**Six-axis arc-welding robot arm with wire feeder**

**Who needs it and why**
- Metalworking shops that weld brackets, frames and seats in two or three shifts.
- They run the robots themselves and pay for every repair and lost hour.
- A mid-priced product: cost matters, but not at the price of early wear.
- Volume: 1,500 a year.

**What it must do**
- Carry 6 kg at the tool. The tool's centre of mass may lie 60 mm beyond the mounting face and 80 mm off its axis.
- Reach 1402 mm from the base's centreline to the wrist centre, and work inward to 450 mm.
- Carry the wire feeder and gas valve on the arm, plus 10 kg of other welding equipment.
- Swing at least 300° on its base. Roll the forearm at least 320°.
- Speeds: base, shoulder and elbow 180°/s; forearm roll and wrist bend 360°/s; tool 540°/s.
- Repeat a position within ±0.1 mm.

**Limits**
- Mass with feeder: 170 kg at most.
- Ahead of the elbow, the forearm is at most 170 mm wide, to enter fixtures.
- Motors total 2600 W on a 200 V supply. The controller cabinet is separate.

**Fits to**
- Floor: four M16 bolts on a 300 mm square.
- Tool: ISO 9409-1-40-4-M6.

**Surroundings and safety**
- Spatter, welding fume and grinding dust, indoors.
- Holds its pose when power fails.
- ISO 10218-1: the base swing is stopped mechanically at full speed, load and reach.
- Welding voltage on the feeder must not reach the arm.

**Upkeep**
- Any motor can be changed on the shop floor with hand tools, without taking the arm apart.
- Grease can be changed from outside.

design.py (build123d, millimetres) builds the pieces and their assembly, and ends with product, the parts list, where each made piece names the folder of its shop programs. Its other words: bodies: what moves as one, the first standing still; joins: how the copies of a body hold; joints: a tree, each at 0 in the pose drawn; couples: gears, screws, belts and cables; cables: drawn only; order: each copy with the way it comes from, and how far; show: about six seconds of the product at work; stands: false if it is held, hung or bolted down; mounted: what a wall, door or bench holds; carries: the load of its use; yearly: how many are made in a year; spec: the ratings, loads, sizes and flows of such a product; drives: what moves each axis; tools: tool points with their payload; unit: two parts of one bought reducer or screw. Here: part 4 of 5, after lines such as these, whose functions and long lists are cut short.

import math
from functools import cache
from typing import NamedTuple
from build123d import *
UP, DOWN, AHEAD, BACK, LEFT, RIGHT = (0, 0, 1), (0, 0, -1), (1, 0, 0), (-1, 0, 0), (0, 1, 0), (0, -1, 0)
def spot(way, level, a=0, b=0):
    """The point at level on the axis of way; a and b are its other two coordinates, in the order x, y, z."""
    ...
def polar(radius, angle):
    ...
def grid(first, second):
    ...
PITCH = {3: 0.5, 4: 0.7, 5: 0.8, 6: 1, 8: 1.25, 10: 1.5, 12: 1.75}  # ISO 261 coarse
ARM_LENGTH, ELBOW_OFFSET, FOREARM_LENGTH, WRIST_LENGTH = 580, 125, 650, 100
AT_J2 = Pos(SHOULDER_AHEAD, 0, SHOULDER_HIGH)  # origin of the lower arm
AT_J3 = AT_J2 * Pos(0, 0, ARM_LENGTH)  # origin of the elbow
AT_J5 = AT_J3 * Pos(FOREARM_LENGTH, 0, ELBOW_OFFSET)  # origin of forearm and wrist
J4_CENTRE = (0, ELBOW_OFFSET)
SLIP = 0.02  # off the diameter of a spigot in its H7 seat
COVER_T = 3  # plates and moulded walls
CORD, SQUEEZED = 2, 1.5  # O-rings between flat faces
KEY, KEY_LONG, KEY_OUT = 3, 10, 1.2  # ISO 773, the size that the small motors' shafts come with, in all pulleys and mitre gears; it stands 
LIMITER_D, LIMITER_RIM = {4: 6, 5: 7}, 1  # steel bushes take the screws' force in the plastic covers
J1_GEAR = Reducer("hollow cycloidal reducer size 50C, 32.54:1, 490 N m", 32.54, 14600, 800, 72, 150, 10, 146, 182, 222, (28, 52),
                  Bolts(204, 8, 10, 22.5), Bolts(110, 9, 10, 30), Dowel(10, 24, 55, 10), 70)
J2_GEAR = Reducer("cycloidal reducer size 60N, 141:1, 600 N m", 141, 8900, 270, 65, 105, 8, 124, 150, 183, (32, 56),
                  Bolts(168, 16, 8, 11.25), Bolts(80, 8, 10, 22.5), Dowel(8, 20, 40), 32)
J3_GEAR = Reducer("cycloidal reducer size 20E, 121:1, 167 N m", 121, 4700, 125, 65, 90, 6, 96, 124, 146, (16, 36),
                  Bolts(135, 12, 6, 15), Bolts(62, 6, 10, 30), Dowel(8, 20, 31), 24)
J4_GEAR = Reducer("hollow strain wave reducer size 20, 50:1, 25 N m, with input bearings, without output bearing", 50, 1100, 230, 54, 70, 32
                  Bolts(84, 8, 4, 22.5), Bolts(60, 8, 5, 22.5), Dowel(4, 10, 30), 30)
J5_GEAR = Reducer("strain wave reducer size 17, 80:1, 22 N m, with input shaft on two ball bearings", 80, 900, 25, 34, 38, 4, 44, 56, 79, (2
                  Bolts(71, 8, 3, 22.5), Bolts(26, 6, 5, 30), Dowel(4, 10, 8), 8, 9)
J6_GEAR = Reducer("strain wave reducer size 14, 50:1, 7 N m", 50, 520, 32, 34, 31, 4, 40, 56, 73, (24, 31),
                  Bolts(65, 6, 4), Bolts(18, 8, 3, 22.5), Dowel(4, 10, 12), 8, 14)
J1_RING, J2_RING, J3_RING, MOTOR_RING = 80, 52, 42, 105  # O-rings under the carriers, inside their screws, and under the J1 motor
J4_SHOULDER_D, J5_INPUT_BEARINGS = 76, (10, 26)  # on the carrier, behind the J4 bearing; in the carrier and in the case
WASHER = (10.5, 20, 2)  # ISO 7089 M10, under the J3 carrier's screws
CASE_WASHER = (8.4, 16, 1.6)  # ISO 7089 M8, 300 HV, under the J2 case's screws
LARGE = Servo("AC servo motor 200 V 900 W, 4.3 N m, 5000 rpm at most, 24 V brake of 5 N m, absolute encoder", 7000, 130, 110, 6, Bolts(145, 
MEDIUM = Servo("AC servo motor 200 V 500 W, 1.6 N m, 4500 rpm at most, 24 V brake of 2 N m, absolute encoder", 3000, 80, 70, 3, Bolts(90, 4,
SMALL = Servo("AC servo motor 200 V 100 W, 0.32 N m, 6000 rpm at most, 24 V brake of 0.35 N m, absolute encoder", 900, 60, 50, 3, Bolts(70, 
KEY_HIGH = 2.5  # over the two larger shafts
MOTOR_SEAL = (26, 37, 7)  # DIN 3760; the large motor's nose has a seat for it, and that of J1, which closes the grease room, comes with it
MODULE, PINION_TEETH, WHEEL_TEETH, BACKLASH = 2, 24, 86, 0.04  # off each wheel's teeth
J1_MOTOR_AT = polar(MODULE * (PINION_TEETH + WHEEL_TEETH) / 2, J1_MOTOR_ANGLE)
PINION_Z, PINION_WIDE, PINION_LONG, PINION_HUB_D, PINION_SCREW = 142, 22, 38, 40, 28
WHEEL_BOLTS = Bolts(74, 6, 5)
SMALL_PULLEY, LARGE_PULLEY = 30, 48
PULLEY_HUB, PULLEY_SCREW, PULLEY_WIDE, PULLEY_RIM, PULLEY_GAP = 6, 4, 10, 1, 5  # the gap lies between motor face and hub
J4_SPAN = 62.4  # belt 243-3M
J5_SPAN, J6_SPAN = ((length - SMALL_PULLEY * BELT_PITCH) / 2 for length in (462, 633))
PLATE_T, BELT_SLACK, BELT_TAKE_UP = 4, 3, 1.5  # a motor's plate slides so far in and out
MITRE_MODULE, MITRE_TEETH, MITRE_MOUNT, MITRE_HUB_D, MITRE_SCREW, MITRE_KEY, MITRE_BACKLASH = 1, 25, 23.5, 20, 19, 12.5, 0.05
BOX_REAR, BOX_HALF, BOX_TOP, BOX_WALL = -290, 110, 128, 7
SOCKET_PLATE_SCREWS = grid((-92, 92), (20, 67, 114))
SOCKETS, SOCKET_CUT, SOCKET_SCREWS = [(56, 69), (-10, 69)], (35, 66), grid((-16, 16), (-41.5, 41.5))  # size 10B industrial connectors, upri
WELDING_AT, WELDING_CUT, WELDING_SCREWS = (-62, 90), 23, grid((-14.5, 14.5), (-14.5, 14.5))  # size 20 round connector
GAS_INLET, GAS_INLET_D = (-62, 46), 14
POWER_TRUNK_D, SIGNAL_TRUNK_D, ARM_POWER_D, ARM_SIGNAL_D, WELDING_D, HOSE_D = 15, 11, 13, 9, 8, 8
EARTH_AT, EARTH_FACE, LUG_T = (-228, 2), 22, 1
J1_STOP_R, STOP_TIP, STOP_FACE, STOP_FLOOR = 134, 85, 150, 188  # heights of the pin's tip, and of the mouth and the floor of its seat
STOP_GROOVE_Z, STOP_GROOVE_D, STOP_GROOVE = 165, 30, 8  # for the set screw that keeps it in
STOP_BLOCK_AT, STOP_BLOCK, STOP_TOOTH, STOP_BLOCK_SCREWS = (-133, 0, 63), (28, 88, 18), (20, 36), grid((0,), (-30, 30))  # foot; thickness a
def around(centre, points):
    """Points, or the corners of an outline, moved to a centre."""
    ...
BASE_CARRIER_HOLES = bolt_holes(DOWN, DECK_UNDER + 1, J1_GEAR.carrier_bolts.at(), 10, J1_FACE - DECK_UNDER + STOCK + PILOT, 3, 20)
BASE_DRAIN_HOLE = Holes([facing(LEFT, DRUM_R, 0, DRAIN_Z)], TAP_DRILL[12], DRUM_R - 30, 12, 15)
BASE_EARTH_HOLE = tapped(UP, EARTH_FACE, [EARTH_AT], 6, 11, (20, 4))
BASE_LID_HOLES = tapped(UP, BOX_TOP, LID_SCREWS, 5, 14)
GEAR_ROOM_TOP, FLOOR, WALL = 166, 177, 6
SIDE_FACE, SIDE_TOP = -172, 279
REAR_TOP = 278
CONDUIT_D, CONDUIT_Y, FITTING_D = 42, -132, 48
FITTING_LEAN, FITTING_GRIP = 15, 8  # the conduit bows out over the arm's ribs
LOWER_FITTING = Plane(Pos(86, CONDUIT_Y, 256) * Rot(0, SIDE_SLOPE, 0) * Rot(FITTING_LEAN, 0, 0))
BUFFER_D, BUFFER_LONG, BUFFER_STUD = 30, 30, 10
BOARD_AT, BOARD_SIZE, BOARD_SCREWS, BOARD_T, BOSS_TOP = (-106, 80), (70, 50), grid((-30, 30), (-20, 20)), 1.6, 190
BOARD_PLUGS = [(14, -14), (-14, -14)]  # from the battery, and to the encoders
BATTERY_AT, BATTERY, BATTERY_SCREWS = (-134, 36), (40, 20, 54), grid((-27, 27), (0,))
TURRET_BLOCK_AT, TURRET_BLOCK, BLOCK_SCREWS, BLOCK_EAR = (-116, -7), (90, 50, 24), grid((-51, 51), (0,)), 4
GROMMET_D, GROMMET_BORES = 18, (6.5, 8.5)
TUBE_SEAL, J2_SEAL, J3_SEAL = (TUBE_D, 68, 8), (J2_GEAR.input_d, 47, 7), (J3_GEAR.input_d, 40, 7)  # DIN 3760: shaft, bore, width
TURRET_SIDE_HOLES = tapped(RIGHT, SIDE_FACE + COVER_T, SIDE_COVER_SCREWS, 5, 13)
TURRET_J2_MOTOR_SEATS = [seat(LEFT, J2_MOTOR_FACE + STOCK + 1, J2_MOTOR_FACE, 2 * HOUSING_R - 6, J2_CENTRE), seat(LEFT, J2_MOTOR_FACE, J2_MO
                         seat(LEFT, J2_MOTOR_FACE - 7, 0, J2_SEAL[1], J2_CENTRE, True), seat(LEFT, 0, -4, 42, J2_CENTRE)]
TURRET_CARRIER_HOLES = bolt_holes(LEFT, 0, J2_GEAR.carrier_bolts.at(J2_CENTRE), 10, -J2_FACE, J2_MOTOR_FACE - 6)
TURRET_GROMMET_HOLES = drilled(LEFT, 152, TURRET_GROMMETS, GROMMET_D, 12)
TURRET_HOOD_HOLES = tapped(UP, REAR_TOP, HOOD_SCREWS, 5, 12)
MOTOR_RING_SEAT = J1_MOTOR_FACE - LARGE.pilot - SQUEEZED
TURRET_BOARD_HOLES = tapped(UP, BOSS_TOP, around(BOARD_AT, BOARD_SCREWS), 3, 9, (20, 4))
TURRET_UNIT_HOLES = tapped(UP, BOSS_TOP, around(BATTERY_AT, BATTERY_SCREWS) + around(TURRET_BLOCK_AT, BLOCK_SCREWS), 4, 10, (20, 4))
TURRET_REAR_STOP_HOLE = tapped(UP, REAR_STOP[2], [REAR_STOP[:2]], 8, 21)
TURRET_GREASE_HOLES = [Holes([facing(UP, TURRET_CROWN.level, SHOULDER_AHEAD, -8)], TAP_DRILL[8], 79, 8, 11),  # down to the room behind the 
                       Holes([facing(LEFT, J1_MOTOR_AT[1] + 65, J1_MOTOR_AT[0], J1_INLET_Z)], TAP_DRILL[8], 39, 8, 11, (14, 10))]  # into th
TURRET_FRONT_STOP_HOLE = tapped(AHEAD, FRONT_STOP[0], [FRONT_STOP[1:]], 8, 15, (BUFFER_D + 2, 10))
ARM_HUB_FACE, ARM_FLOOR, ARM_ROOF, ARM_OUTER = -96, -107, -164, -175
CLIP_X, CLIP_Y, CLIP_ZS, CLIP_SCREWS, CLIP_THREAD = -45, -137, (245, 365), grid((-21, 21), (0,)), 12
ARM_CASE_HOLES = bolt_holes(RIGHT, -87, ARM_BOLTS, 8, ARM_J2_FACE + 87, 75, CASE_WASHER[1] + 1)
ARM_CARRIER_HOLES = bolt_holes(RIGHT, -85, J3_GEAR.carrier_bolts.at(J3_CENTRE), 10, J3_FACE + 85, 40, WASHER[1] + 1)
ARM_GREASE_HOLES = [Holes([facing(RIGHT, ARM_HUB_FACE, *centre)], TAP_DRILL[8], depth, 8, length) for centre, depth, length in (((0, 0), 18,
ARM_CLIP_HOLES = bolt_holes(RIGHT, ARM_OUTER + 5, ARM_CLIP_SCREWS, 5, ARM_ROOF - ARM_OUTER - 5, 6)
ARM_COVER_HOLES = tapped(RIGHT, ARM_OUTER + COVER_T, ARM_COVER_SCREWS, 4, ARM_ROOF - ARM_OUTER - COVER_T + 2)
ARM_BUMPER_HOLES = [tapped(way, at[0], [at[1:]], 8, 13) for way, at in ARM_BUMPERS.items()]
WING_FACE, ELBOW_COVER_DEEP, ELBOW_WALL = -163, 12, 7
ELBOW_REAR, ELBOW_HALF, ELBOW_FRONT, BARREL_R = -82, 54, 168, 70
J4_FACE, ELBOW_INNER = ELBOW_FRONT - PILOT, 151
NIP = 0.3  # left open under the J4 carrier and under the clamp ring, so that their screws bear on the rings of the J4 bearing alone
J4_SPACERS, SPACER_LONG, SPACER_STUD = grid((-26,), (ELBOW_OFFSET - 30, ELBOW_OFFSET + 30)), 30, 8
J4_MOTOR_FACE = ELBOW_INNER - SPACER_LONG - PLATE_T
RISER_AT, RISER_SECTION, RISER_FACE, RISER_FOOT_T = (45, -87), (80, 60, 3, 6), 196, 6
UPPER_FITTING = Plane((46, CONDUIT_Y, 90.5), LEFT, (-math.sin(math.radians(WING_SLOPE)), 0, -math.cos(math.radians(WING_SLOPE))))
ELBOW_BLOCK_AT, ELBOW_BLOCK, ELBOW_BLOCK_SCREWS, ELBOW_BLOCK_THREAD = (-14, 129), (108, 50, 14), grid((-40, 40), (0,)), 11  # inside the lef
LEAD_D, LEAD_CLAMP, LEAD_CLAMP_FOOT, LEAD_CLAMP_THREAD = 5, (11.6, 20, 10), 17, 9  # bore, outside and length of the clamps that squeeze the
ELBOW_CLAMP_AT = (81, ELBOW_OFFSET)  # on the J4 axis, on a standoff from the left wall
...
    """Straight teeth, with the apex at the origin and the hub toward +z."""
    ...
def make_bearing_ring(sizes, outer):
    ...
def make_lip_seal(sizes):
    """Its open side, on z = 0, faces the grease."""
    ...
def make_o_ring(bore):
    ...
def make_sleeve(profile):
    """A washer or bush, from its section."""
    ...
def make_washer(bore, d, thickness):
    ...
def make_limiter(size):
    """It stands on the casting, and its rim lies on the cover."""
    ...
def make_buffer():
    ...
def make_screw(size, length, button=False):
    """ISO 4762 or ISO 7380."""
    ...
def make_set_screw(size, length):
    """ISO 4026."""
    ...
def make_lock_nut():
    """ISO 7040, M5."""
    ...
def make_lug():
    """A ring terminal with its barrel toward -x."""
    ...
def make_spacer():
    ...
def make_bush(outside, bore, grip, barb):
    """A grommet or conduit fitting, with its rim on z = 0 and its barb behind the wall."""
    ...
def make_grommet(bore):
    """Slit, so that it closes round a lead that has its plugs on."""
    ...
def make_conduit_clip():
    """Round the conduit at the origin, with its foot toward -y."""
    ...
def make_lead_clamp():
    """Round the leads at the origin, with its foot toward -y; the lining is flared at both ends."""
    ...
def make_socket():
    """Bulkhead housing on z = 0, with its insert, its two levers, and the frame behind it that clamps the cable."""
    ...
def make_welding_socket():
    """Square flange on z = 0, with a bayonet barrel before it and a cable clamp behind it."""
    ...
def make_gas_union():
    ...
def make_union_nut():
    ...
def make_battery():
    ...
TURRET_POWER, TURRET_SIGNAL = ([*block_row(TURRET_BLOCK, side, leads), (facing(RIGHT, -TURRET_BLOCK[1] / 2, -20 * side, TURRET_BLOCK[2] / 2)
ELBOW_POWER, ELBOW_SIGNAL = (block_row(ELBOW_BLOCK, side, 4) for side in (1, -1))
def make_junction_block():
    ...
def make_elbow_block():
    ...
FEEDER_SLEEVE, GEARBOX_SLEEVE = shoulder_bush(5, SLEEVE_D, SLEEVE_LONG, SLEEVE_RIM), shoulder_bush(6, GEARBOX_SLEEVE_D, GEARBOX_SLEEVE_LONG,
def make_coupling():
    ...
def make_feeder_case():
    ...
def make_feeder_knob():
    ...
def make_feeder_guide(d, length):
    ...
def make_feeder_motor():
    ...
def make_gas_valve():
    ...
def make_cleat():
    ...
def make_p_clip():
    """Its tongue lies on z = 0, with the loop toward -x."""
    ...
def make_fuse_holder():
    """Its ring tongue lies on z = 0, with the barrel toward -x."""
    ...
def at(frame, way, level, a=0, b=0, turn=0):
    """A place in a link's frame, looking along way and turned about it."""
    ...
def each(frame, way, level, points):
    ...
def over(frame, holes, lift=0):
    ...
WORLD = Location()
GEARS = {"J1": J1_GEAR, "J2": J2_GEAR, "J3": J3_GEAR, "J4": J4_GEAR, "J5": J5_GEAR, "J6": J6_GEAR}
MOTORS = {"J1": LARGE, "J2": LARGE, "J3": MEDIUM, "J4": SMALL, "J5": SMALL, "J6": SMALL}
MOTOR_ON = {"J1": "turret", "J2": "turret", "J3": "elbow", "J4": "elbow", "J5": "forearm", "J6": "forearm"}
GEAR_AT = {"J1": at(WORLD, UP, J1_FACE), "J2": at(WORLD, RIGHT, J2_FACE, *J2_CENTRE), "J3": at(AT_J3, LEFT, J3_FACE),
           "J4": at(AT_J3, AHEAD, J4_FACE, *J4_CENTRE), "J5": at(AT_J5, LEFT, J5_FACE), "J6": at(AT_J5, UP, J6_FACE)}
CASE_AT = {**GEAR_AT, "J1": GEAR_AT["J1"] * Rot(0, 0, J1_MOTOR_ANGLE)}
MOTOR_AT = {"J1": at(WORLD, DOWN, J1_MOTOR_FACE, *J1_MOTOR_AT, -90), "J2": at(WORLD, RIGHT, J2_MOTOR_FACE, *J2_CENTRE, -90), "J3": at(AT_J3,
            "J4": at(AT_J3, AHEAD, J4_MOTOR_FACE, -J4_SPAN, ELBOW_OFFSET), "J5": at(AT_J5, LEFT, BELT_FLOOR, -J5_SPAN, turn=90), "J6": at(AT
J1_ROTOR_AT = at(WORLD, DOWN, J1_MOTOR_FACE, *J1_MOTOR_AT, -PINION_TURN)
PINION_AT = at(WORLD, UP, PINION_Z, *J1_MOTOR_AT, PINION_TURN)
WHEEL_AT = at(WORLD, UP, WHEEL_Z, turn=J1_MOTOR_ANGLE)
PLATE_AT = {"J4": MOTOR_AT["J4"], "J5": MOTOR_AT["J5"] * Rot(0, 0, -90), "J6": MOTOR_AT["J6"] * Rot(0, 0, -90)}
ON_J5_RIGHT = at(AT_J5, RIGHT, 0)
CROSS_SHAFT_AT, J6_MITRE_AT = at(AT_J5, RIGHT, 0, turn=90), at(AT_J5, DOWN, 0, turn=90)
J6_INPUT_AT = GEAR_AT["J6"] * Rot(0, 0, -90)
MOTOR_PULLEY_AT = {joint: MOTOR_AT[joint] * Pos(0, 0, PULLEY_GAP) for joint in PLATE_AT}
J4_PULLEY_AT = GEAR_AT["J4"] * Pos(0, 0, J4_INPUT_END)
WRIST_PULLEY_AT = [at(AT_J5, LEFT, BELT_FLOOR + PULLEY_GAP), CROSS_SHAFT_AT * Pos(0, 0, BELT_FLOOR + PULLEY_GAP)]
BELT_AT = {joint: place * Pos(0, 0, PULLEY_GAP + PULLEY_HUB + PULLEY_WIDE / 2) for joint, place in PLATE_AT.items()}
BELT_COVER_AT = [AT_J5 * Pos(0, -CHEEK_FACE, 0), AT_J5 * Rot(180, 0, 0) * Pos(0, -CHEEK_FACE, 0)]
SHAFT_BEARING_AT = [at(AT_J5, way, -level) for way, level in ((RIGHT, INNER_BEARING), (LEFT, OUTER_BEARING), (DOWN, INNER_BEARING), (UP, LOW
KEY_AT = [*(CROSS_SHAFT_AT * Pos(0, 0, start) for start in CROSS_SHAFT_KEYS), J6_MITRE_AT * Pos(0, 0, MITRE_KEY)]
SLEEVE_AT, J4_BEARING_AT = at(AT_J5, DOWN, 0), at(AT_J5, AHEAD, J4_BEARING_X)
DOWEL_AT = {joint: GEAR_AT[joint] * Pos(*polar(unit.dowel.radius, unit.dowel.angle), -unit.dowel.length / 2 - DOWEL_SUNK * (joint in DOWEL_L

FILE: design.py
ON_TURRET_BLOCK, ON_ELBOW_BLOCK = Pos(*TURRET_BLOCK_AT, BOSS_TOP), at(AT_J3, RIGHT, ELBOW_HALF - ELBOW_WALL, *ELBOW_BLOCK_AT)
PLATE_FACE = BOX_REAR - PLATE_T
EARTH_LUG_AT = over(WORLD, BASE_EARTH_HOLE)[0]
GEAR_END_AT = {joint: MOTOR_AT[joint] * Pos(0, 0, MOTORS[joint].shaft + INPUT_GEAR_WEB) for joint in ("J2", "J3")}
CLIP_AT = [AT_J2 * Pos(CLIP_X, CLIP_Y, z) for z in CLIP_ZS]
COIL_SLOPE = math.degrees(math.atan2(COIL_PITCH, 2 * math.pi * COIL_R[1]))
LEAD_CLAMP_AT = [at(AT_J3, AHEAD, ELBOW_CLAMP_AT[0], *J4_CENTRE, 90), AT_J5 * Pos(COIL_END, -COIL_R[1], 0) * Rot(0, COIL_SLOPE, 0)]
SPACER_AT = [*each(AT_J3, BACK, ELBOW_INNER, J4_SPACERS), at(AT_J3, LEFT, LEAD_CLAMP_FOOT, *ELBOW_CLAMP_AT)]
TURRET_GROMMET_AT, ELBOW_GROMMET_AT = over(WORLD, TURRET_GROMMET_HOLES), over(AT_J3, ELBOW_GROMMET_HOLES)
SMALL_GROMMET_AT, LARGE_GROMMET_AT = TURRET_GROMMET_AT[:2] + ELBOW_GROMMET_AT[:1], TURRET_GROMMET_AT[2:] + ELBOW_GROMMET_AT[1:]
FEEDER_SLEEVE_AT = each(AT_TRAY, UP, INSULATOR_T + FEEDER_FOOT_T, FEEDER_SCREWS)
GEARBOX_SLEEVE_AT = each(AT_TRAY, LEFT, GEARBOX_BACK, GEARBOX_SCREWS)
FUSE_HOLDER_AT, ON_P_CLIP = at(AT_TRAY, UP, INSULATOR_T + FEEDER_FOOT_T, *SENSE_TAB, SENSE_TURN), at(AT_TRAY, DOWN, FEEDER_BODY[0][1], *P_CLIP_AT)
KNOB_AT = each(AT_TRAY, UP, FEEDER_BODY[2][1], FEEDER_KNOBS)


def set_screw_at(hub, level, floor, length):
    """On the hub's +x, with its tip on the floor: a key's top, or the bottom of the stop pin's groove."""
    return at(hub, AHEAD, floor + length, 0, level)


# ---------------------------------------------------------------- Screws

class Screws(NamedTuple):
    """Cap screws are class 12.9. Thread locker holds them and seals the grease plugs; the earth screw and those that touch plastic go in dry."""
    body: str
    standard: str
    size: int
    length: int
    places: list


CAP, BUTTON, GRUB = "ISO4762", "ISO7380", "ISO4026"
KEY_TOP = SMALL.shaft_d / 2 + KEY_OUT


def case_screws(joint, way, level):
    return each(CASE_AT[joint], way, level, GEARS[joint].case_bolts.at())


def motor_screws(joint):
    return each(MOTOR_AT[joint], DOWN, -MOTORS[joint].flange, MOTORS[joint].bolts.at())


SCREWS = {
    "J1 carrier screw": Screws("base", CAP, 10, 35, over(WORLD, BASE_CARRIER_HOLES)),
    "Stop block screw": Screws("base", CAP, 10, 25, over(Pos(STOP_BLOCK_AT), STOP_BLOCK_HOLES)),
    "Earth screw": Screws("base", CAP, 6, 10, over(WORLD, BASE_EARTH_HOLE, LUG_T)),
    "Drain plug": Screws("base", GRUB, 12, 12, over(WORLD, BASE_DRAIN_HOLE)),
    "Lid screw": Screws("base", CAP, 5, 12, over(WORLD, BASE_LID_HOLES, COVER_T + LIMITER_RIM)),
    "Socket plate screw": Screws("base", BUTTON, 5, 12, each(WORLD, BACK, PLATE_FACE, SOCKET_PLATE_SCREWS)),
    "Socket screw": Screws("base", CAP, 4, 8, each(WORLD, BACK, PLATE_FACE - 4, SOCKET_TAPS)),
    "J1 case screw": Screws("turret", CAP, 10, 40, case_screws("J1", DOWN, J1_GEAR.flange[0])),
    "Stop pin set screw": Screws("turret", GRUB, 6, 25, [set_screw_at(Pos(J1_STOP_R, 0, 0), STOP_GROOVE_Z, STOP_GROOVE_D / 2, 25)]),
    "Centre gear screw": Screws("J1 input", CAP, 5, 12, over(WHEEL_AT, WHEEL_HOLES)),
    "Pinion set screw": Screws("J1 rotor", GRUB, 5, 6, [set_screw_at(PINION_AT, PINION_SCREW, (LARGE.shaft_d - SLIP) / 2 + KEY_HIGH, 6)]),
    "J1 motor screw": Screws("turret", CAP, 8, 25, motor_screws("J1")),
    "J2 carrier screw": Screws("turret", CAP, 10, 30, over(WORLD, TURRET_CARRIER_HOLES)),
    "J2 motor screw": Screws("turret", CAP, 8, 25, motor_screws("J2")),
    "J2 gear screw": Screws("J2 rotor", CAP, 5, 30, [GEAR_END_AT["J2"] * Pos(0, 0, 1)]),
    "Turret grease plug": Screws("turret", GRUB, 8, 8, [place for holes in TURRET_GREASE_HOLES for place in over(WORLD, holes)]),
    "Board screw": Screws("turret", CAP, 3, 8, over(WORLD, TURRET_BOARD_HOLES, BOARD_T)),
    "Turret block screw": Screws("turret", CAP, 4, 10, over(WORLD, TURRET_UNIT_HOLES, BLOCK_EAR)),
    "Hood screw": Screws("turret", BUTTON, 5, 12, over(WORLD, TURRET_HOOD_HOLES, COVER_T + LIMITER_RIM)),
    "Side cover screw": Screws("turret", BUTTON, 5, 12, over(WORLD, TURRET_SIDE_HOLES, COVER_T)),
    "J2 case screw": Screws("lower arm", CAP, 8, 30, over(AT_J2, ARM_CASE_HOLES, CASE_WASHER[2])),
    "J3 carrier screw": Screws("lower arm", CAP, 10, 35, over(AT_J2, ARM_CARRIER_HOLES, WASHER[2])),
    "Arm grease plug": Screws("lower arm", GRUB, 8, 8, [place for holes in ARM_GREASE_HOLES for place in over(AT_J2, holes)]),
    "Clip screw": Screws("lower arm", CAP, 5, 16, over(AT_J2, ARM_CLIP_HOLES)),
    "Arm cover screw": Screws("lower arm", BUTTON, 4, 10, over(AT_J2, ARM_COVER_HOLES, COVER_T)),
    "J3 case screw": Screws("elbow", CAP, 6, 35, case_screws("J3", DOWN, J3_GEAR.flange[0])),
    "J3 motor screw": Screws("elbow", CAP, 6, 20, motor_screws("J3")),
    "J3 gear screw": Screws("J3 rotor", CAP, 5, 30, [GEAR_END_AT["J3"] * Pos(0, 0, 1)]),
    "Elbow grease plug": Screws("elbow", GRUB, 8, 8, over(AT_J3, ELBOW_GREASE_HOLE)),
    "J4 carrier screw": Screws("elbow", CAP, 5, 22, each(AT_J3, BACK, ELBOW_INNER, J4_GEAR.carrier_bolts.at(J4_CENTRE))),
    "J4 motor screw": Screws("elbow", CAP, 4, 10, motor_screws("J4")),
    "J4 plate screw": Screws("elbow", CAP, 5, 12, each(AT_J3, BACK, J4_MOTOR_FACE, J4_SPACERS)),
    "J4 motor set screw": Screws("J4 rotor", GRUB, 3, 4, [set_screw_at(MOTOR_PULLEY_AT["J4"], PULLEY_SCREW, KEY_TOP, 4)]),
    "J4 input set screw": Screws("J4 input", GRUB, 3, 4, [set_screw_at(J4_PULLEY_AT, PULLEY_SCREW, J4_GEAR.input_d / 2 + KEY_OUT, 4)]),
    "Elbow block screw": Screws("elbow", BUTTON, 4, 16, over(AT_J3, ELBOW_BLOCK_HOLES)),
    "Elbow clamp screw": Screws("elbow", BUTTON, 5, 16, over(AT_J3, ELBOW_CLAMP_HOLE)),
    "Rear cover screw": Screws("elbow", BUTTON, 4, 10, over(AT_J3, ELBOW_REAR_HOLES, PLATE_T)),
    "Elbow cover screw": Screws("elbow", CAP, 4, 12, over(AT_J3, ELBOW_COVER_HOLES, COVER_T + LIMITER_RIM)),
    "Riser screw": Screws("elbow", CAP, 6, 20, over(AT_J3, ELBOW_RISER_HOLES, RISER_FOOT_T)),
    "Tray screw": Screws("elbow", BUTTON, 5, 8, each(AT_TRAY, UP, 0, TRAY_SCREWS)),

    "Feeder screw": Screws("elbow", BUTTON, 5, 25, [place * Pos(0, 0, SLEEVE_RIM[1] + FEEDER_WASHER[2]) for place in FEEDER_SLEEVE_AT]),
    "Valve screw": Screws("elbow", BUTTON, 5, 16, each(AT_TRAY, UP, VALVE_FOOT_T, around(VALVE_AT, VALVE_SCREWS))),
    "Cleat screw": Screws("elbow", BUTTON, 5, 25, each(AT_TRAY, UP, 17, [CLEAT_AT])),
    "Gearbox screw": Screws("elbow", CAP, 6, 80, [place * Pos(0, 0, GEARBOX_SLEEVE_RIM[1] + GEARBOX_WASHER[2]) for place in GEARBOX_SLEEVE_AT]),
    "P-clip screw": Screws("elbow", BUTTON, 4, 8, [ON_P_CLIP * Pos(0, 0, P_CLIP_T)]),
    "Fuse holder screw": Screws("elbow", BUTTON, 4, 6, [FUSE_HOLDER_AT * Pos(0, 0, LUG_T)]),
    "J4 case screw": Screws("forearm", CAP, 4, 20, case_screws("J4", DOWN, J4_GEAR.flange[0])),
    "Clamp ring screw": Screws("forearm", BUTTON, 4, 16, over(AT_J5, FOREARM_RING_HOLES, CLAMP_RING_T + NIP)),
    "Forearm clamp screw": Screws("forearm", CAP, 5, 16, over(AT_J5, FOREARM_CLAMP_HOLE)),
    "J5 case screw": Screws("forearm", CAP, 3, 8, case_screws("J5", UP, J5_GEAR.flange[1] - 3)),
    "J5 motor screw": Screws("forearm", CAP, 4, 10, motor_screws("J5")),
    "J6 motor screw": Screws("forearm", CAP, 4, 10, motor_screws("J6")),
    "J5 plate screw": Screws("forearm", CAP, 4, 12, each(PLATE_AT["J5"], UP, PLATE_T, MOTOR_PLATE_SCREWS)),
    "J6 plate screw": Screws("forearm", CAP, 4, 12, each(PLATE_AT["J6"], UP, PLATE_T, MOTOR_PLATE_SCREWS)),
    "Right cover screw": Screws("forearm", BUTTON, 4, 10, each(BELT_COVER_AT[0], RIGHT, -SIDE_COVER_FLANGE, CHEEK_SCREWS)),
    "Left cover screw": Screws("forearm", BUTTON, 4, 10, each(BELT_COVER_AT[1], RIGHT, -SIDE_COVER_FLANGE, CHEEK_SCREWS)),
    "J5 motor set screw": Screws("J5 rotor", GRUB, 3, 4, [set_screw_at(MOTOR_PULLEY_AT["J5"], PULLEY_SCREW, KEY_TOP, 4)]),
    "J6 motor set screw": Screws("J6 rotor", GRUB, 3, 4, [set_screw_at(MOTOR_PULLEY_AT["J6"], PULLEY_SCREW, KEY_TOP, 4)]),
    "J5 input set screw": Screws("J5 input", GRUB, 3, 4, [set_screw_at(WRIST_PULLEY_AT[0], PULLEY_SCREW, KEY_TOP, 4)]),
    "Cross shaft set screw": Screws("cross shaft", GRUB, 3, 4, [set_screw_at(WRIST_PULLEY_AT[1], PULLEY_SCREW, KEY_TOP, 4)]),
    "Cross mitre set screw": Screws("cross shaft", GRUB, 4, 4, [set_screw_at(CROSS_SHAFT_AT, MITRE_SCREW, KEY_TOP, 4)]),
    "J6 mitre set screw": Screws("J6 input", GRUB, 4, 4, [set_screw_at(J6_MITRE_AT, MITRE_SCREW, KEY_TOP, 4)]),
    "J5 carrier screw": Screws("wrist", CAP, 5, 12, over(AT_J5, WRIST_CARRIER_HOLES)),
    "Trunnion screw": Screws("wrist", CAP, 3, 20, over(ON_J5_RIGHT, TRUNNION_HOLES)),
    "Sleeve screw": Screws("wrist", CAP, 3, 10, over(SLEEVE_AT, SLEEVE_HOLES)),
    "Wrist grease plug": Screws("wrist", GRUB, 6, 6, [place for holes in WRIST_GREASE_HOLES for place in over(AT_J5, holes)]),
    "J6 case screw": Screws("wrist", CAP, 4, 16, case_screws("J6", DOWN, J6_GEAR.flange[0])),
    "Flange screw": Screws("flange", CAP, 3, 12, over(AT_J5 * Pos(0, 0, -WRIST_LENGTH), FLANGE_CARRIER_HOLES)),
}


def screws(name):
    _, standard, size, length, places = SCREWS[name]
    screw = make_set_screw(size, length) if standard == GRUB else make_screw(size, length, standard == BUTTON)
    return [place * screw for place in places]


# ---------------------------------------------------------------- Assembly

if __name__ == "__main__":
    stator, rotor, brake, encoder = ({motor: make(motor) for motor in (LARGE, MEDIUM, SMALL)} for make in (make_stator, make_rotor, make_brake, make_encoder))
    large_plug, buffer, belt_cover_, motor_plate, mitre_gear = make_power_plug(LARGE), make_buffer(), make_belt_cover(), make_motor_plate(), make_mitre_gear()
    pulley, fitting, lock_nut = make_pulley(SMALL_PULLEY, SMALL.shaft_d), make_bush(FITTING_D - 0.2, CONDUIT_D + 0.6, FITTING_GRIP, 0.8), make_lock_nut()
    small_grommet, large_grommet = (make_grommet(bore) for bore in GROMMET_BORES)
    seal_washer, carrier_washer, feeder_washer, feeder_sleeve = make_washer(5.2, 10, 1), make_washer(*WASHER), make_washer(*FEEDER_WASHER), make_sleeve(FEEDER_SLEEVE)
    large_limiter, small_limiter, key, input_bearing = make_limiter(5), make_limiter(4), make_key(), make_washer(J5_GEAR.input_d - SLIP, *SHAFT_BEARING[1:])
    medium_dowel, small_dowel = make_dowel(J2_GEAR.dowel), make_dowel(J5_GEAR.dowel)
    socket, clip, spacer, insulator, knob = make_socket(), make_conduit_clip(), make_spacer(), make_insulator(), make_feeder_knob()
    lead_clamp, gearbox_sleeve, gearbox_washer, case_washer = make_lead_clamp(), make_sleeve(GEARBOX_SLEEVE), make_washer(*GEARBOX_WASHER), make_washer(*CASE_WASHER)
    shaft_inner, shaft_outer = (make_bearing_ring(SHAFT_BEARING, outer) for outer in (False, True))
    assembly = Compound(children=[
        WORLD * make_base(),  # Base-1
        Pos(0, 0, BOX_TOP) * make_base_lid(),  # Base lid-1
        at(WORLD, AHEAD, PLATE_FACE) * make_socket_plate(),  # Socket plate-1
        *[place * socket for place in each(WORLD, BACK, PLATE_FACE, SOCKETS)],  # Socket
        at(WORLD, BACK, PLATE_FACE, *WELDING_AT) * make_welding_socket(),  # Welding socket-1
        *[place * large_limiter for place in over(WORLD, BASE_LID_HOLES) + over(WORLD, TURRET_HOOD_HOLES)],  # Large limiter
        *[place * small_limiter for place in over(AT_J3, ELBOW_COVER_HOLES)],  # Small limiter
        DOWEL_AT["J1"] * make_dowel(J1_GEAR.dowel),  # Large dowel-1
        *[DOWEL_AT[joint] * medium_dowel for joint in ("J2", "J3")],  # Medium dowel
        DOWEL_AT["J4"] * make_diamond_pin(),  # Diamond pin-1
        *[DOWEL_AT[joint] * small_dowel for joint in ("J5", "J6")],  # Small dowel
        at(WORLD, BACK, PLATE_FACE, *GAS_INLET) * make_gas_union(),  # Gas union-1
        at(WORLD, AHEAD, BOX_REAR, *GAS_INLET) * make_union_nut(),  # Union nut-1
        EARTH_LUG_AT * make_lug(),  # Earth lug-1
        WORLD * make_cable_tube(),  # Cable tube-1
        Pos(STOP_BLOCK_AT) * make_stop_block(),  # Stop block-1
        GEAR_AT["J1"] * Pos(0, 0, -SQUEEZED / 2) * make_o_ring(J1_RING),  # J1 carrier O-ring-1
        GEAR_AT["J1"] * make_carrier(J1_GEAR),  # J1 carrier-1
        CASE_AT["J1"] * make_case(J1_GEAR),  # J1 case-1
        CASE_AT["J1"] * make_j1_sleeve(),  # J1 input-1
        GEAR_AT["J1"] * Pos(0, 0, o_ring_place(J1_GEAR)[1]) * make_o_ring(o_ring_place(J1_GEAR)[0]),  # J1 O-ring-1
        WHEEL_AT * make_j1_centre_gear(),  # Centre gear-1
        PINION_AT * make_j1_pinion(),  # Pinion-1
        WORLD * make_turret(),  # Turret-1
        Pos(0, 0, GEAR_ROOM_TOP) * make_lip_seal(TUBE_SEAL),  # Tube seal-1
        Pos(J1_STOP_R, 0, 0) * make_stop_pin(),  # J1 stop-1
        over(WORLD, TURRET_REAR_STOP_HOLE)[0] * buffer,  # J2 stop-1
        over(WORLD, TURRET_FRONT_STOP_HOLE)[0] * buffer,  # J2 stop-2
        Pos(*J1_MOTOR_AT, MOTOR_RING_SEAT + SQUEEZED / 2) * make_o_ring(MOTOR_RING),  # J1 motor O-ring-1
        MOTOR_AT["J1"] * stator[LARGE],  # Large stator-1
        at(MOTOR_AT["J1"], DOWN, LARGE.pilot) * make_lip_seal(MOTOR_SEAL),  # J1 motor seal-1
        J1_ROTOR_AT * rotor[LARGE],  # Large rotor-1
        MOTOR_AT["J1"] * brake[LARGE],  # Large brake-1
        MOTOR_AT["J1"] * encoder[LARGE],  # Large encoder-1
        MOTOR_AT["J1"] * large_plug,  # Large plug-1
        Pos(*BOARD_AT, BOSS_TOP) * make_battery_board(),  # Battery board-1
        Pos(*BATTERY_AT, BOSS_TOP) * make_battery(),  # Battery-1
        ON_TURRET_BLOCK * make_junction_block(),  # Junction block-1
        *[place * small_grommet for place in SMALL_GROMMET_AT],  # Small grommet
        *[place * large_grommet for place in LARGE_GROMMET_AT],  # Large grommet
        LOWER_FITTING.location * fitting,  # Conduit fitting-1
        Pos(0, 0, REAR_TOP) * make_turret_hood(),  # Turret hood-1
        at(WORLD, RIGHT, SIDE_FACE + COVER_T) * make_side_cover(),  # Side cover-1
        GEAR_AT["J2"] * Pos(0, 0, -SQUEEZED / 2) * make_o_ring(J2_RING),  # J2 carrier O-ring-1
        GEAR_AT["J2"] * make_carrier(J2_GEAR),  # J2 carrier-1
        CASE_AT["J2"] * make_case(J2_GEAR),  # J2 case-1
        MOTOR_AT["J2"] * make_input_gear(J2_GEAR, LARGE),  # J2 input-1
        *[place * seal_washer for place in GEAR_END_AT.values()],  # Seal washer
        GEAR_AT["J2"] * Pos(0, 0, o_ring_place(J2_GEAR)[1]) * make_o_ring(o_ring_place(J2_GEAR)[0]),  # J2 O-ring-1
        TURRET_J2_MOTOR_SEATS[3].mouth.location * make_lip_seal(J2_SEAL),  # J2 seal-1
        MOTOR_AT["J2"] * stator[LARGE],  # Large stator-2
        MOTOR_AT["J2"] * rotor[LARGE],  # Large rotor-2
        MOTOR_AT["J2"] * brake[LARGE],  # Large brake-2
        MOTOR_AT["J2"] * encoder[LARGE],  # Large encoder-2
        MOTOR_AT["J2"] * large_plug,  # Large plug-2
        AT_J2 * make_lower_arm(),  # Lower arm-1
        at(AT_J2, RIGHT, ARM_OUTER + COVER_T) * make_arm_cover(),  # Arm cover-1
        *[place * case_washer for place in over(AT_J2, ARM_CASE_HOLES)],  # J2 case washer
        *[place * carrier_washer for place in over(AT_J2, ARM_CARRIER_HOLES)],  # J3 carrier washer
        *[place * clip for place in CLIP_AT],  # Conduit clip
        *[over(AT_J2, hole)[0] * buffer for hole in ARM_BUMPER_HOLES],  # Bumper
        GEAR_AT["J3"] * Pos(0, 0, -SQUEEZED / 2) * make_o_ring(J3_RING),  # J3 carrier O-ring-1
        GEAR_AT["J3"] * make_carrier(J3_GEAR),  # J3 carrier-1
        CASE_AT["J3"] * make_case(J3_GEAR),  # J3 case-1
        MOTOR_AT["J3"] * make_input_gear(J3_GEAR, MEDIUM),  # J3 input-1
        GEAR_AT["J3"] * Pos(0, 0, o_ring_place(J3_GEAR)[1]) * make_o_ring(o_ring_place(J3_GEAR)[0]),  # J3 O-ring-1
        AT_J3 * ELBOW_MOTOR_SEATS[3].mouth.location * make_lip_seal(J3_SEAL),  # J3 seal-1
        MOTOR_AT["J3"] * stator[MEDIUM],  # Medium stator-1
        MOTOR_AT["J3"] * rotor[MEDIUM],  # Medium rotor-1
        MOTOR_AT["J3"] * brake[MEDIUM],  # Medium brake-1
        MOTOR_AT["J3"] * encoder[MEDIUM],  # Medium encoder-1
        MOTOR_AT["J3"] * make_power_plug(MEDIUM),  # Medium plug-1
        AT_J3 * make_elbow(),  # Elbow-1
        AT_J3 * Pos(0, WING_FACE, 0) * make_elbow_cover(),  # Elbow cover-1
        at(AT_J3, AHEAD, ELBOW_REAR - PLATE_T) * make_rear_cover(),  # Rear cover-1
        ON_ELBOW_BLOCK * make_elbow_block(),  # Elbow block-1
        AT_J3 * UPPER_FITTING.location * fitting,  # Conduit fitting-2
        GEAR_AT["J4"] * make_carrier(J4_GEAR),  # J4 carrier-1
        CASE_AT["J4"] * make_case(J4_GEAR),  # J4 case-1
        GEAR_AT["J4"] * make_j4_input(),  # J4 input-1
        J4_BEARING_AT * make_bearing_ring(J4_BEARING, False),  # J4 bearing inner-1
        J4_BEARING_AT * make_bearing_ring(J4_BEARING, True),  # J4 bearing outer-1
        J4_BEARING_AT * Pos(0, 0, -J4_SPACER) * make_bearing_spacer(),  # Bearing spacer-1
        J4_BEARING_AT * Pos(0, 0, -CLAMP_RING_T) * make_clamp_ring(),  # Clamp ring-1
        J4_PULLEY_AT * make_pulley(LARGE_PULLEY, J4_GEAR.input_d),  # J4 pulley-1
        PLATE_AT["J4"] * make_j4_motor_plate(),  # J4 motor plate-1
        *[place * spacer for place in SPACER_AT],  # Spacer
        *[place * lead_clamp for place in LEAD_CLAMP_AT],  # Lead clamp
        BELT_AT["J4"] * make_belt(J4_SPAN, SMALL_PULLEY, LARGE_PULLEY),  # J4 belt-1
        *[MOTOR_AT[joint] * stator[SMALL] for joint in PLATE_AT],  # Small stator
        *[MOTOR_AT[joint] * rotor[SMALL] for joint in PLATE_AT],  # Small rotor
        *[MOTOR_AT[joint] * brake[SMALL] for joint in PLATE_AT],  # Small brake
        *[MOTOR_AT[joint] * encoder[SMALL] for joint in PLATE_AT],  # Small encoder
        *[place * pulley for place in [*MOTOR_PULLEY_AT.values(), *WRIST_PULLEY_AT]],  # Pulley
        AT_J5 * make_forearm(),  # Forearm-1
        at(AT_J5, BACK, BARREL_WEB - GUARD_SEAT) * make_guard_tube(),  # Guard tube-1
        *[PLATE_AT[joint] * motor_plate for joint in ("J5", "J6")],  # Motor plate
        BELT_AT["J5"] * make_belt(J5_SPAN, SMALL_PULLEY, SMALL_PULLEY),  # J5 belt-1
        BELT_AT["J6"] * make_belt(J6_SPAN, SMALL_PULLEY, SMALL_PULLEY),  # J6 belt-1
        *[place * belt_cover_ for place in BELT_COVER_AT],  # Belt cover
        GEAR_AT["J5"] * make_carrier(J5_GEAR),  # J5 carrier-1
        CASE_AT["J5"] * make_case(J5_GEAR),  # J5 case-1
        GEAR_AT["J5"] * make_wrist_input(J5_GEAR),  # J5 input-1
        *[GEAR_AT["J5"] * Pos(0, 0, z) * input_bearing for z in J5_INPUT_BEARINGS],  # J5 input bearing
        AT_J5 * make_wrist(),  # Wrist-1
        ON_J5_RIGHT * make_trunnion(),  # Trunnion-1
        ON_J5_RIGHT * Pos(0, 0, TRUNNION_SEAT - SQUEEZED / 2) * make_o_ring(TRUNNION_SPIGOT_D),  # Trunnion O-ring-1
        ON_J5_RIGHT * Pos(0, 0, SEAL_FLOOR) * make_lip_seal(CROSS_SEAL),  # Cross shaft seal-1
        SLEEVE_AT * make_bearing_sleeve(),  # Bearing sleeve-1
        SLEEVE_AT * Pos(0, 0, SLEEVE_SEAT - SHIM_T) * make_shim(),  # Shim-1
        *[place * key for place in KEY_AT],  # Key
        ON_J5_RIGHT * Pos(0, 0, BEARING_Y) * make_bearing_ring(WRIST_BEARING, False),  # Wrist bearing inner-1
        ON_J5_RIGHT * Pos(0, 0, BEARING_Y) * make_bearing_ring(WRIST_BEARING, True),  # Wrist bearing outer-1
        *[place * shaft_inner for place in SHAFT_BEARING_AT],  # Shaft bearing inner
        *[place * shaft_outer for place in SHAFT_BEARING_AT],  # Shaft bearing outer
        CROSS_SHAFT_AT * make_cross_shaft(),  # Cross shaft-1
        *[place * mitre_gear for place in (CROSS_SHAFT_AT, J6_MITRE_AT)],  # Mitre gear
        GEAR_AT["J6"] * make_carrier(J6_GEAR),  # J6 carrier-1
        CASE_AT["J6"] * make_case(J6_GEAR),  # J6 case-1
        J6_INPUT_AT * make_wrist_input(J6_GEAR),  # J6 input-1
        AT_J5 * Pos(0, 0, -WRIST_LENGTH) * make_tool_flange(),  # Tool flange-1
        AT_J3 * Pos(0, 0, RISER_FACE) * make_riser_foot(),  # Riser foot-1
        AT_J3 * Pos(*RISER_AT, RISER_UNDER) * make_riser(),  # Riser-1
        AT_TRAY * Pos(0, 0, -TRAY_T - RISER_CAP_T) * make_riser_cap(),  # Riser cap-1
        AT_TRAY * make_tray(),  # Tray-1
        *[place * insulator for place in each(AT_TRAY, UP, 0, grid(FEEDER_FEET, WIRE_LINE[:1]))],  # Insulator
        AT_TRAY * make_feeder_case(),  # Feeder-1
        *[place * feeder_sleeve for place in FEEDER_SLEEVE_AT],  # Feeder sleeve
        *[place * Pos(0, 0, SLEEVE_RIM[1]) * feeder_washer for place in FEEDER_SLEEVE_AT],  # Feeder washer

        *[place * lock_nut for place in each(AT_TRAY, DOWN, -TRAY_T, TRAY_NUTS)],  # Tray nut
        AT_TRAY * make_feeder_motor(),  # Feeder motor-1
        at(AT_TRAY, RIGHT, GEARBOX_FACE) * make_motor_insulator(),  # Motor insulator-1
        at(AT_TRAY, LEFT, FEEDER_SIDES[1] - COUPLING_SUNK, *COUPLING_AT) * make_coupling(),  # Coupling-1
        *[place * gearbox_sleeve for place in GEARBOX_SLEEVE_AT],  # Gearbox sleeve
        *[place * Pos(0, 0, GEARBOX_SLEEVE_RIM[1]) * gearbox_washer for place in GEARBOX_SLEEVE_AT],  # Gearbox washer
        ON_P_CLIP * make_p_clip(),  # P-clip-1
        FUSE_HOLDER_AT * make_fuse_holder(),  # Fuse holder-1
        *[place * knob for place in KNOB_AT],  # Feeder knob
        at(AT_TRAY, BACK, FEEDER_BODY[0][0], *WIRE_LINE) * make_feeder_guide(26, 54),  # Wire inlet-1
        at(AT_TRAY, AHEAD, FEEDER_BODY[1][0], *WIRE_LINE) * make_feeder_guide(24, 73),  # Wire outlet-1
        at(AT_TRAY, UP, 0, *VALVE_AT) * make_gas_valve(),  # Gas valve-1
        at(AT_TRAY, UP, 0, *CLEAT_AT) * make_cleat(),  # Cleat-1
        *screws("J1 carrier screw"),  # J1 carrier screw
        *screws("Stop block screw"),  # Stop block screw
        *screws("Earth screw"),  # Earth screw
        *screws("Drain plug"),  # Drain plug
        *screws("Lid screw"),  # Lid screw
        *screws("Socket plate screw"),  # Socket plate screw
        *screws("Socket screw"),  # Socket screw
        *screws("J1 case screw"),  # J1 case screw
        *screws("Stop pin set screw"),  # Stop pin set screw
        *screws("Centre gear screw"),  # Centre gear screw
        *screws("Pinion set screw"),  # Pinion set screw
        *screws("J1 motor screw"),  # J1 motor screw
        *screws("J2 carrier screw"),  # J2 carrier screw
        *screws("J2 motor screw"),  # J2 motor screw
        *screws("J2 gear screw"),  # J2 gear screw
        *screws("Turret grease plug"),  # Turret grease plug
        *screws("Board screw"),  # Board screw
        *screws("Turret block screw"),  # Turret block screw
        *screws("Hood screw"),  # Hood screw
        *screws("Side cover screw"),  # Side cover screw
        *screws("J2 case screw"),  # J2 case screw
        *screws("J3 carrier screw"),  # J3 carrier screw
        *screws("Arm grease plug"),  # Arm grease plug
        *screws("Clip screw"),  # Clip screw
        *screws("Arm cover screw"),  # Arm cover screw
        *screws("J3 case screw"),  # J3 case screw
        *screws("J3 motor screw"),  # J3 motor screw
        *screws("J3 gear screw"),  # J3 gear screw
        *screws("Elbow grease plug"),  # Elbow grease plug
        *screws("J4 carrier screw"),  # J4 carrier screw
        *screws("J4 motor screw"),  # J4 motor screw
        *screws("J4 plate screw"),  # J4 plate screw
        *screws("J4 motor set screw"),  # J4 motor set screw
        *screws("J4 input set screw"),  # J4 input set screw
        *screws("Elbow block screw"),  # Elbow block screw
        *screws("Elbow clamp screw"),  # Elbow clamp screw
        *screws("Rear cover screw"),  # Rear cover screw
        *screws("Elbow cover screw"),  # Elbow cover screw
        *screws("Riser screw"),  # Riser screw
        *screws("Tray screw"),  # Tray screw
        *screws("Feeder screw"),  # Feeder screw
        *screws("Valve screw"),  # Valve screw
        *screws("Cleat screw"),  # Cleat screw
        *screws("Gearbox screw"),  # Gearbox screw
        *screws("P-clip screw"),  # P-clip screw
        *screws("Fuse holder screw"),  # Fuse holder screw
        *screws("J4 case screw"),  # J4 case screw
        *screws("Clamp ring screw"),  # Clamp ring screw
        *screws("Forearm clamp screw"),  # Forearm clamp screw
        *screws("J5 case screw"),  # J5 case screw
        *screws("J5 motor screw"),  # J5 motor screw
        *screws("J6 motor screw"),  # J6 motor screw
        *screws("J5 plate screw"),  # J5 plate screw
        *screws("J6 plate screw"),  # J6 plate screw
        *screws("Right cover screw"),  # Right cover screw
        *screws("Left cover screw"),  # Left cover screw
        *screws("J5 motor set screw"),  # J5 motor set screw
        *screws("J6 motor set screw"),  # J6 motor set screw
        *screws("J5 input set screw"),  # J5 input set screw
        *screws("Cross shaft set screw"),  # Cross shaft set screw
        *screws("Cross mitre set screw"),  # Cross mitre set screw
        *screws("J6 mitre set screw"),  # J6 mitre set screw
        *screws("J5 carrier screw"),  # J5 carrier screw
        *screws("Trunnion screw"),  # Trunnion screw
        *screws("Sleeve screw"),  # Sleeve screw
        *screws("Wrist grease plug"),  # Wrist grease plug
        *screws("J6 case screw"),  # J6 case screw
        *screws("Flange screw"),  # Flange screw
    ])


# ---------------------------------------------------------------- Cables

BEND, BEND_STEP = 3.2, 25  # radius, in diameters; degrees from station to station
POWER, SIGNAL = 0, 1


def on(body, frame):
    """Gives corners in that body's frame."""
    return lambda *points: [(body, (frame * Pos(p)).position) for p in points]


def laid(d, stations, finish):
    return {"d": d, "finish": finish, "through": [[body, [round(v, 2) for v in point], [round(v, 4) for v in Vector(way).normalized()]] for body, point, way in stations]}


def run(d, *corners):
    """Stations of straight runs between corners, each a body and a point, with round bends."""
    points = [point for _, point in corners]
    ways = [(b - a).normalized() for a, b in zip(points, points[1:])]
    stations = [(corners[0][0], points[0], ways[0])]
    for (body, point), come, go in zip(corners[1:], ways, ways[1:]):
        turn, r, inward = math.acos(come.dot(go)), BEND * d, (go - come * come.dot(go)).normalized()
        start, steps = point - come * r * math.tan(turn / 2), math.ceil(math.degrees(turn) / BEND_STEP)
        for angle in (turn * k / steps for k in range(steps + 1)):
            stations.append((body, start + (come * math.sin(angle) + inward * (1 - math.cos(angle))) * r, come * math.cos(angle) + inward * math.sin(angle)))
    return [*stations, (corners[-1][0], points[-1], ways[-1])]


def cable(d, *corners, finish="black rubber"):
    return laid(d, run(d, *corners), finish)


def coil_middle(turns):
    """So many turns on from the guard tube. The bundle leaves the J4 axis, and closes in a little toward its clamp."""
    out = math.sin(min(turns / COIL_LEAD_IN, 1) * math.pi / 2)
    y, z = polar((COIL_R[0] + (COIL_R[1] - COIL_R[0]) * turns / COIL_TURNS) * out ** 2, 180 + 360 * (COIL_TURNS - turns))
    return AT_J5.position + Vector(BARREL_WEB + (COIL_END - BARREL_WEB - COIL_PITCH * COIL_TURNS) * out + COIL_PITCH * turns, y, z)


def wrist_lead(left, up, in_elbow, straight, in_forearm):
    """One of the bundle of four: through the elbow's clamp and the guard tube, round the coil, and so far straight on from the forearm's clamp. left, up: its side of the bundle."""
    side, way, coil, steps = Vector(0, left, up) * LEAD_D / 2, Vector(AHEAD), [], math.ceil(360 * COIL_TURNS / BEND_STEP)
    before = [("elbow", LEAD_CLAMP_AT[0].position + side + Vector(x, 0, 0)) for x in (-16, LEAD_CLAMP[2])]
    for turns in (COIL_TURNS * k / steps for k in range(steps + 1)):
        come, way = way, (coil_middle(turns + 1e-4) - coil_middle(turns)).normalized()
        side -= (come + way) * (side.dot(way) / (1 + come.dot(way)))  # the bundle bends without twist
        coil.append(("forearm", coil_middle(turns) + side, way))
    _, end, way = coil.pop()
    return laid(LEAD_D, run(LEAD_D, *in_elbow, *before) + coil + run(LEAD_D, ("forearm", end), ("forearm", end + way * straight), *in_forearm), "black rubber")


def plug(joint, which):
    """Where a lead enters a motor: the far face of a large plug, the rear face of a small one."""
    motor, (x, y, z) = MOTORS[joint], plug_places(MOTORS[joint])[which]
    face = Pos(-motor.plug / 2, 0, 0) * MOTOR_AT[joint] * Pos(x, y, z) if motor is SMALL else MOTOR_AT[joint] * Pos(x + motor.plug / 2, y, z)
    return MOTOR_ON[joint], face.position


def conduit():
    # The three cables and the hose that enter it at one end and leave it at the other aren't drawn inside it
    # From the turret to the first clip it is a free loop, which bows out over the arm's ribs and finds its own curve as J2 turns
    lower, upper, arm = LOWER_FITTING, Plane(AT_J3 * UPPER_FITTING.location), AT_J2.position
    return laid(CONDUIT_D, [*(("turret", lower.origin + lower.z_dir * out, lower.z_dir) for out in (-9, 6)),
                            ("turret", (132, -168, 341), (0.58, -0.25, 1)), ("lower arm", arm + Vector(-20, -145, 96), (-0.48, 0.37, 1)),
                            *(("lower arm", clip.position, UP) for clip in CLIP_AT), ("lower arm", arm + Vector(-43, -134, 445), (0.08, 0.02, 1)),
                            *(("elbow", upper.origin + upper.z_dir * out, -upper.z_dir) for out in (12, -9))], "black plastic")


def plugged(body, block):
    """Gives the start of a cable that leaves its plug on that block, and runs straight so far."""
    return lambda socket, straight: on(body, block * socket[0].location)((0, 0, socket[1][2]), (0, 0, socket[1][2] + straight))


def cables():
    base, turret, elbow, tray, forearm = on("base", WORLD), on("turret", WORLD), on("elbow", AT_J3), on("elbow", AT_TRAY), on("forearm", AT_J5)
    lower, upper, board = on("turret", LOWER_FITTING.location), on("elbow", AT_J3 * UPPER_FITTING.location), on("turret", Pos(*BOARD_AT, BOSS_TOP))
    turret_block, elbow_block = plugged("turret", ON_TURRET_BLOCK), plugged("elbow", ON_ELBOW_BLOCK)
    p_clip, fuse, cleat_y = on("elbow", ON_P_CLIP), on("elbow", FUSE_HOLDER_AT), CLEAT_AT[1] + CLEAT_REACH
    return [
        conduit(),
        # From the turret's block in a free arch, down the J1 tube to the sockets: power and brakes, encoders
        cable(POWER_TRUNK_D, *turret_block(TURRET_POWER[0], 30), *turret((9, -8, 327)), *base((9, -8, 13), (-157, 45, 29), (-247, 56, 69), (-278, 56, 69))),
        cable(SIGNAL_TRUNK_D, *turret_block(TURRET_SIGNAL[0], 63), *turret((-9, 8, 256)), *base((-9, 8, 17), (-79, 32, 37), (-180, -6, 38), (-245, -10, 69), (-278, -10, 69))),
        # From the base, unbroken into the conduit: welding cable, gas
        cable(WELDING_D, *base((-278, -62, 90), (-265, -62, 90), (-174, -24, 28), (-51, 19, 5), (7, 11, 24)), *turret((7, 11, 187), (55, -34, 189)),
              *lower((9, -0.5, -52), (9, -0.5, -9))),
        cable(HOSE_D, *base((-278, -62, 46), (-242, -62, 46), (-173, -51, 34), (-8, -10, 34)), *turret((-8, -10, 190), (5, -98, 199)), *lower((3, -9, -53), (3, -9, -9)),
              finish="blue plastic"),
        cable(4, *base((-278, 44, 43), (-262, 44, 43), (-265, 2, 25), (-249, 2, 25)), finish="#9acd32 plastic"),  # earth
        # From the turret's block into the conduit: power and brakes, encoders
        cable(ARM_POWER_D, *turret_block(TURRET_POWER[3], 38), *lower((-8, 0, -48), (-8, 0, -9))),
        cable(ARM_SIGNAL_D, *turret_block(TURRET_SIGNAL[4], 48), *turret((-60, -108, 193), (23, -101, 190)), *lower((4, 9, -43), (4, 9, -9))),
        # J1 and J2: power with brake, and encoder
        cable(8, *turret_block(TURRET_POWER[1], 28), *turret((-88, 44, 258), (-50, 129, 248), (-50, 174, 248), (39, 219, 307)), plug("J1", POWER)),
        cable(6, *turret_block(TURRET_SIGNAL[1], 22), *turret((-78, 138, 248), (-78, 174, 248), (42, 180, 345)), plug("J1", SIGNAL)),
        cable(8, *turret_block(TURRET_POWER[2], 30), *turret((-111, 29, 267), (-60, 100, 230), (-50, 118, 222), (-50, 184, 222), (103, 168, 218)), plug("J2", POWER)),
        cable(6, *turret_block(TURRET_SIGNAL[2], 25), *turret((-114, 55, 247), (-78, 133, 222), (-78, 183, 222), (115, 195, 244)), plug("J2", SIGNAL)),
        # Battery to board, and the encoders' lines to the board
        cable(3, *turret((-114, 36, 230), (-105, 36, 230), (-92, 66, 212)), *board((*BOARD_PLUGS[0], 9))),
        cable(3, *turret_block(TURRET_SIGNAL[3], 17), *turret((-162, 46, 229), (-120, 66, 209)), *board((*BOARD_PLUGS[1], 9))),
        # From the elbow's block into the conduit: power and brakes, encoders
        cable(ARM_POWER_D, *elbow_block(ELBOW_POWER[0], 48), *elbow((28, -137, 205)), *upper((-7, -3, -31), (-7, -3, -9))),
        cable(ARM_SIGNAL_D, *elbow_block(ELBOW_SIGNAL[0], 64), *elbow((34, -98, 157)), *upper((6, -8, -30), (6, -8, -9))),
        # J3
        cable(7, *elbow_block(ELBOW_POWER[4], 24), *elbow((-6, -10, 101), (56, 7, 97), (96, 30, 108), (96, 70, 108), (18, 121, 89)), plug("J3", POWER)),
        cable(5, *elbow_block(ELBOW_SIGNAL[4], 22), *elbow((-12, 5, 100), (36, 20, 102), (66, 32, 108), (66, 64, 108), (13, 138, 63)), plug("J3", SIGNAL)),
        # J4
        cable(5, *elbow_block(ELBOW_POWER[1], 33), *elbow((-9, -37.9, 125)), plug("J4", POWER)),
        cable(5, *elbow_block(ELBOW_SIGNAL[1], 11), *elbow((15, -38, 119), (7, -86.9, 125)), plug("J4", SIGNAL)),
        # Through J4 to J5 and J6
        wrist_lead(1, 1, [*elbow_block(ELBOW_POWER[2], 20), *elbow((22, -1, 157))], 29, [*forearm((-230, -5, 49), (-215, -23, -24.5)), plug("J5", POWER)]),
        wrist_lead(1, -1, [*elbow_block(ELBOW_SIGNAL[2], 23), *elbow((20, -3, 106))], 38, [*forearm((-231, -27, 37)), plug("J5", SIGNAL)]),
        wrist_lead(-1, 1, [*elbow_block(ELBOW_POWER[3], 25), *elbow((22, -12, 154))], 36, [*forearm((-308, 23, 24.5)), plug("J6", POWER)]),
        wrist_lead(-1, -1, [*elbow_block(ELBOW_SIGNAL[3], 36), *elbow((19, -19, 107))], 56, [*forearm((-324, 17, 16), (-327, 23, -24.5)), plug("J6", SIGNAL)]),
        # From the conduit to the tray: welding cable, gas
        cable(WELDING_D, *upper((8, 3, -9), (8, 3, -68)), *elbow((70, -99, 163), (66, -23, 160), (66, 23, 138), (66, 82, 138), (-15, 102, 138)),
              *tray((-95, 107, -4), (-104, 68, 53), (-104, 68, 96))),
        cable(HOSE_D, *upper((0, 10, -9), (0, 10, -78)), *elbow((93, -84, 161), (96, -23, 160), (96, 24, 138), (96, 93, 138), (10, 104, 146)),
              *tray((-51, 106, -2), (-54, 84, 23), (-47, 46, 20), (-20, 46, 20)), finish="blue plastic"),
        # From the feeder motor's terminal box: gas valve; arc voltage, which stays above the tray, through clip and cleat to its fuse
        cable(4, *tray((-94, 70, 108), (-79, 70, 108), (-35, 46, 52), (-20, 46, 52))),
        cable(SENSE_D, *tray((-119, 66, 96), (-119, 66, 60)), *p_clip((P_CLIP_LOOP[0], -48, P_CLIP_LOOP[1]), (P_CLIP_LOOP[0], 18, P_CLIP_LOOP[1])), *tray((-156, cleat_y, SENSE_HIGH)),
              *fuse(((cleat_y - SENSE_TAB[1]) / math.sin(math.radians(SENSE_TURN)), 0, FUSE_HOLDER[0] / 2), (-FUSE_HOLDER[1], 0, FUSE_HOLDER[0] / 2))),
        cable(6, *tray((-14, 29, 32), (-14, 21, 32), (-18, 2, 45), (-18, -6, 45)), finish="blue plastic"),  # from the valve to the feeder's gas way
    ]


# ---------------------------------------------------------------- Product

WHITE, BLUE, GREY, BLACK = "#eef0ea paint", "#0000c8 paint", "#8e8e8e paint", "black paint"
SHARES = {"stator": 0.6, "rotor": 0.22, "brake": 0.13, "encoder": 0.04, "plug": 0.01}  # of a motor's mass
SHAFT_BEARING_GRAMS = 4
MOTOR_NAMES = {"J1": ("Large", 1), "J2": ("Large", 2), "J3": ("Medium", 1), "J4": ("Small", 1), "J5": ("Small", 2), "J6": ("Small", 3)}
RATIOS = {"J1": J1_GEAR.ratio * WHEEL_TEETH / PINION_TEETH, "J2": J2_GEAR.ratio - 1, "J3": J3_GEAR.ratio, "J4": J4_GEAR.ratio * LARGE_PULLEY / SMALL_PULLEY, "J5": J5_GEAR.ratio, "J6": J6_GEAR.ratio}


def copies(name, count=0):
    return [f"{name}-{k + 1}" for k in range(count or len(SCREWS[name].places))]


def motor_part(joint, part):
    size, number = MOTOR_NAMES[joint]
    return f"{size} {part}-{number}"


def motor_case(joint):
    return [motor_part(joint, part) for part in SHARES if part != "rotor" and (part != "plug" or MOTORS[joint] is not SMALL)]


def threads(size, way, level, points, length, male=False, pitch=0):
    return [{"male": male, "d": size, "pitch": pitch or PITCH[size], "from": list(spot(way, level, *p)), "to": list(spot(way, level, *p) - Vector(way) * length)} for p in points]


def made(folder, material, finish):
    return {"folder": folder, "material": material, "finish": finish}


def bought(name, finish, material, grams, tapped_holes=()):
    return {"bought": name, "finish": finish, "material": material, "grams": round(grams, 1), **({"threads": tapped_holes} if tapped_holes else {})}


def motor_pieces(size, motor):
    parts = [part for part in SHARES if part != "plug" or motor is not SMALL]
    shaft_end = threads(5, UP, motor.shaft, [(0, 0)], 14) if motor is not SMALL else ()
    return {f"{size} {part}": bought(motor.name, "steel" if part == "rotor" else BLACK, "steel", motor.grams * SHARES[part], shaft_end if part == "rotor" else ()) for part in parts}


def reducer_pieces(joint, unit):
    rings = unit.grams - unit.input_grams - len(J5_INPUT_BEARINGS) * SHAFT_BEARING_GRAMS * (unit is J5_GEAR)
    case = threads(8, UP, unit.flange[1], unit.case_bolts.at(), unit.flange[1] - unit.flange[0]) if unit is J2_GEAR else ()
    carrier = threads(unit.carrier_bolts.size, DOWN, 0, unit.carrier_bolts.at(), carrier_thread(unit))
    sleeve = threads(WHEEL_BOLTS.size, UP, SLEEVE_TOP, WHEEL_BOLTS.at(), 5.5) if unit is J1_GEAR else ()
    return {f"{joint} {part}": bought(unit.name, "steel", "steel", grams, holes)
            for part, grams, holes in (("case", rings * 0.7, case), ("carrier", rings * 0.3, carrier), ("input", unit.input_grams, sleeve))}


def pulley_piece(teeth, bore, grams):
    return bought(f"HTD 3M timing pulley, {teeth} teeth, bore {bore} with keyway", "aluminium", "aluminium", grams,
                  threads(3, AHEAD, pulley_hub(teeth), [(0, PULLEY_SCREW)], pulley_hub(teeth) - bore / 2 - KEY_OUT))


def buffer_piece(finish):
    return bought(f"polyurethane buffer {BUFFER_D} x {BUFFER_LONG}, 90 Shore A, with M8 stud", finish, "TPU", 38, threads(8, UP, 0, [(0, 0)], BUFFER_STUD, True))


def hinge(name, on, moves, place, axis=None, limits=None):
    return {"name": name, "type": "hinge", "on": on, "moves": moves, "at": list(place.position), "axis": list(axis or place.z_axis.direction), **({"range": limits} if limits else {})}


def drive(joint, rated, peak, speed):
    """rated and peak: the lesser of what the reducer bears and what the motor gives through it, at 80% (cycloidal) or 70% (strain wave)."""
    return {"joint": joint, "by": [motor_part(joint, "stator"), motor_part(joint, "rotor")], "rated": rated, "peak": peak, "speed": speed, "brake": True}
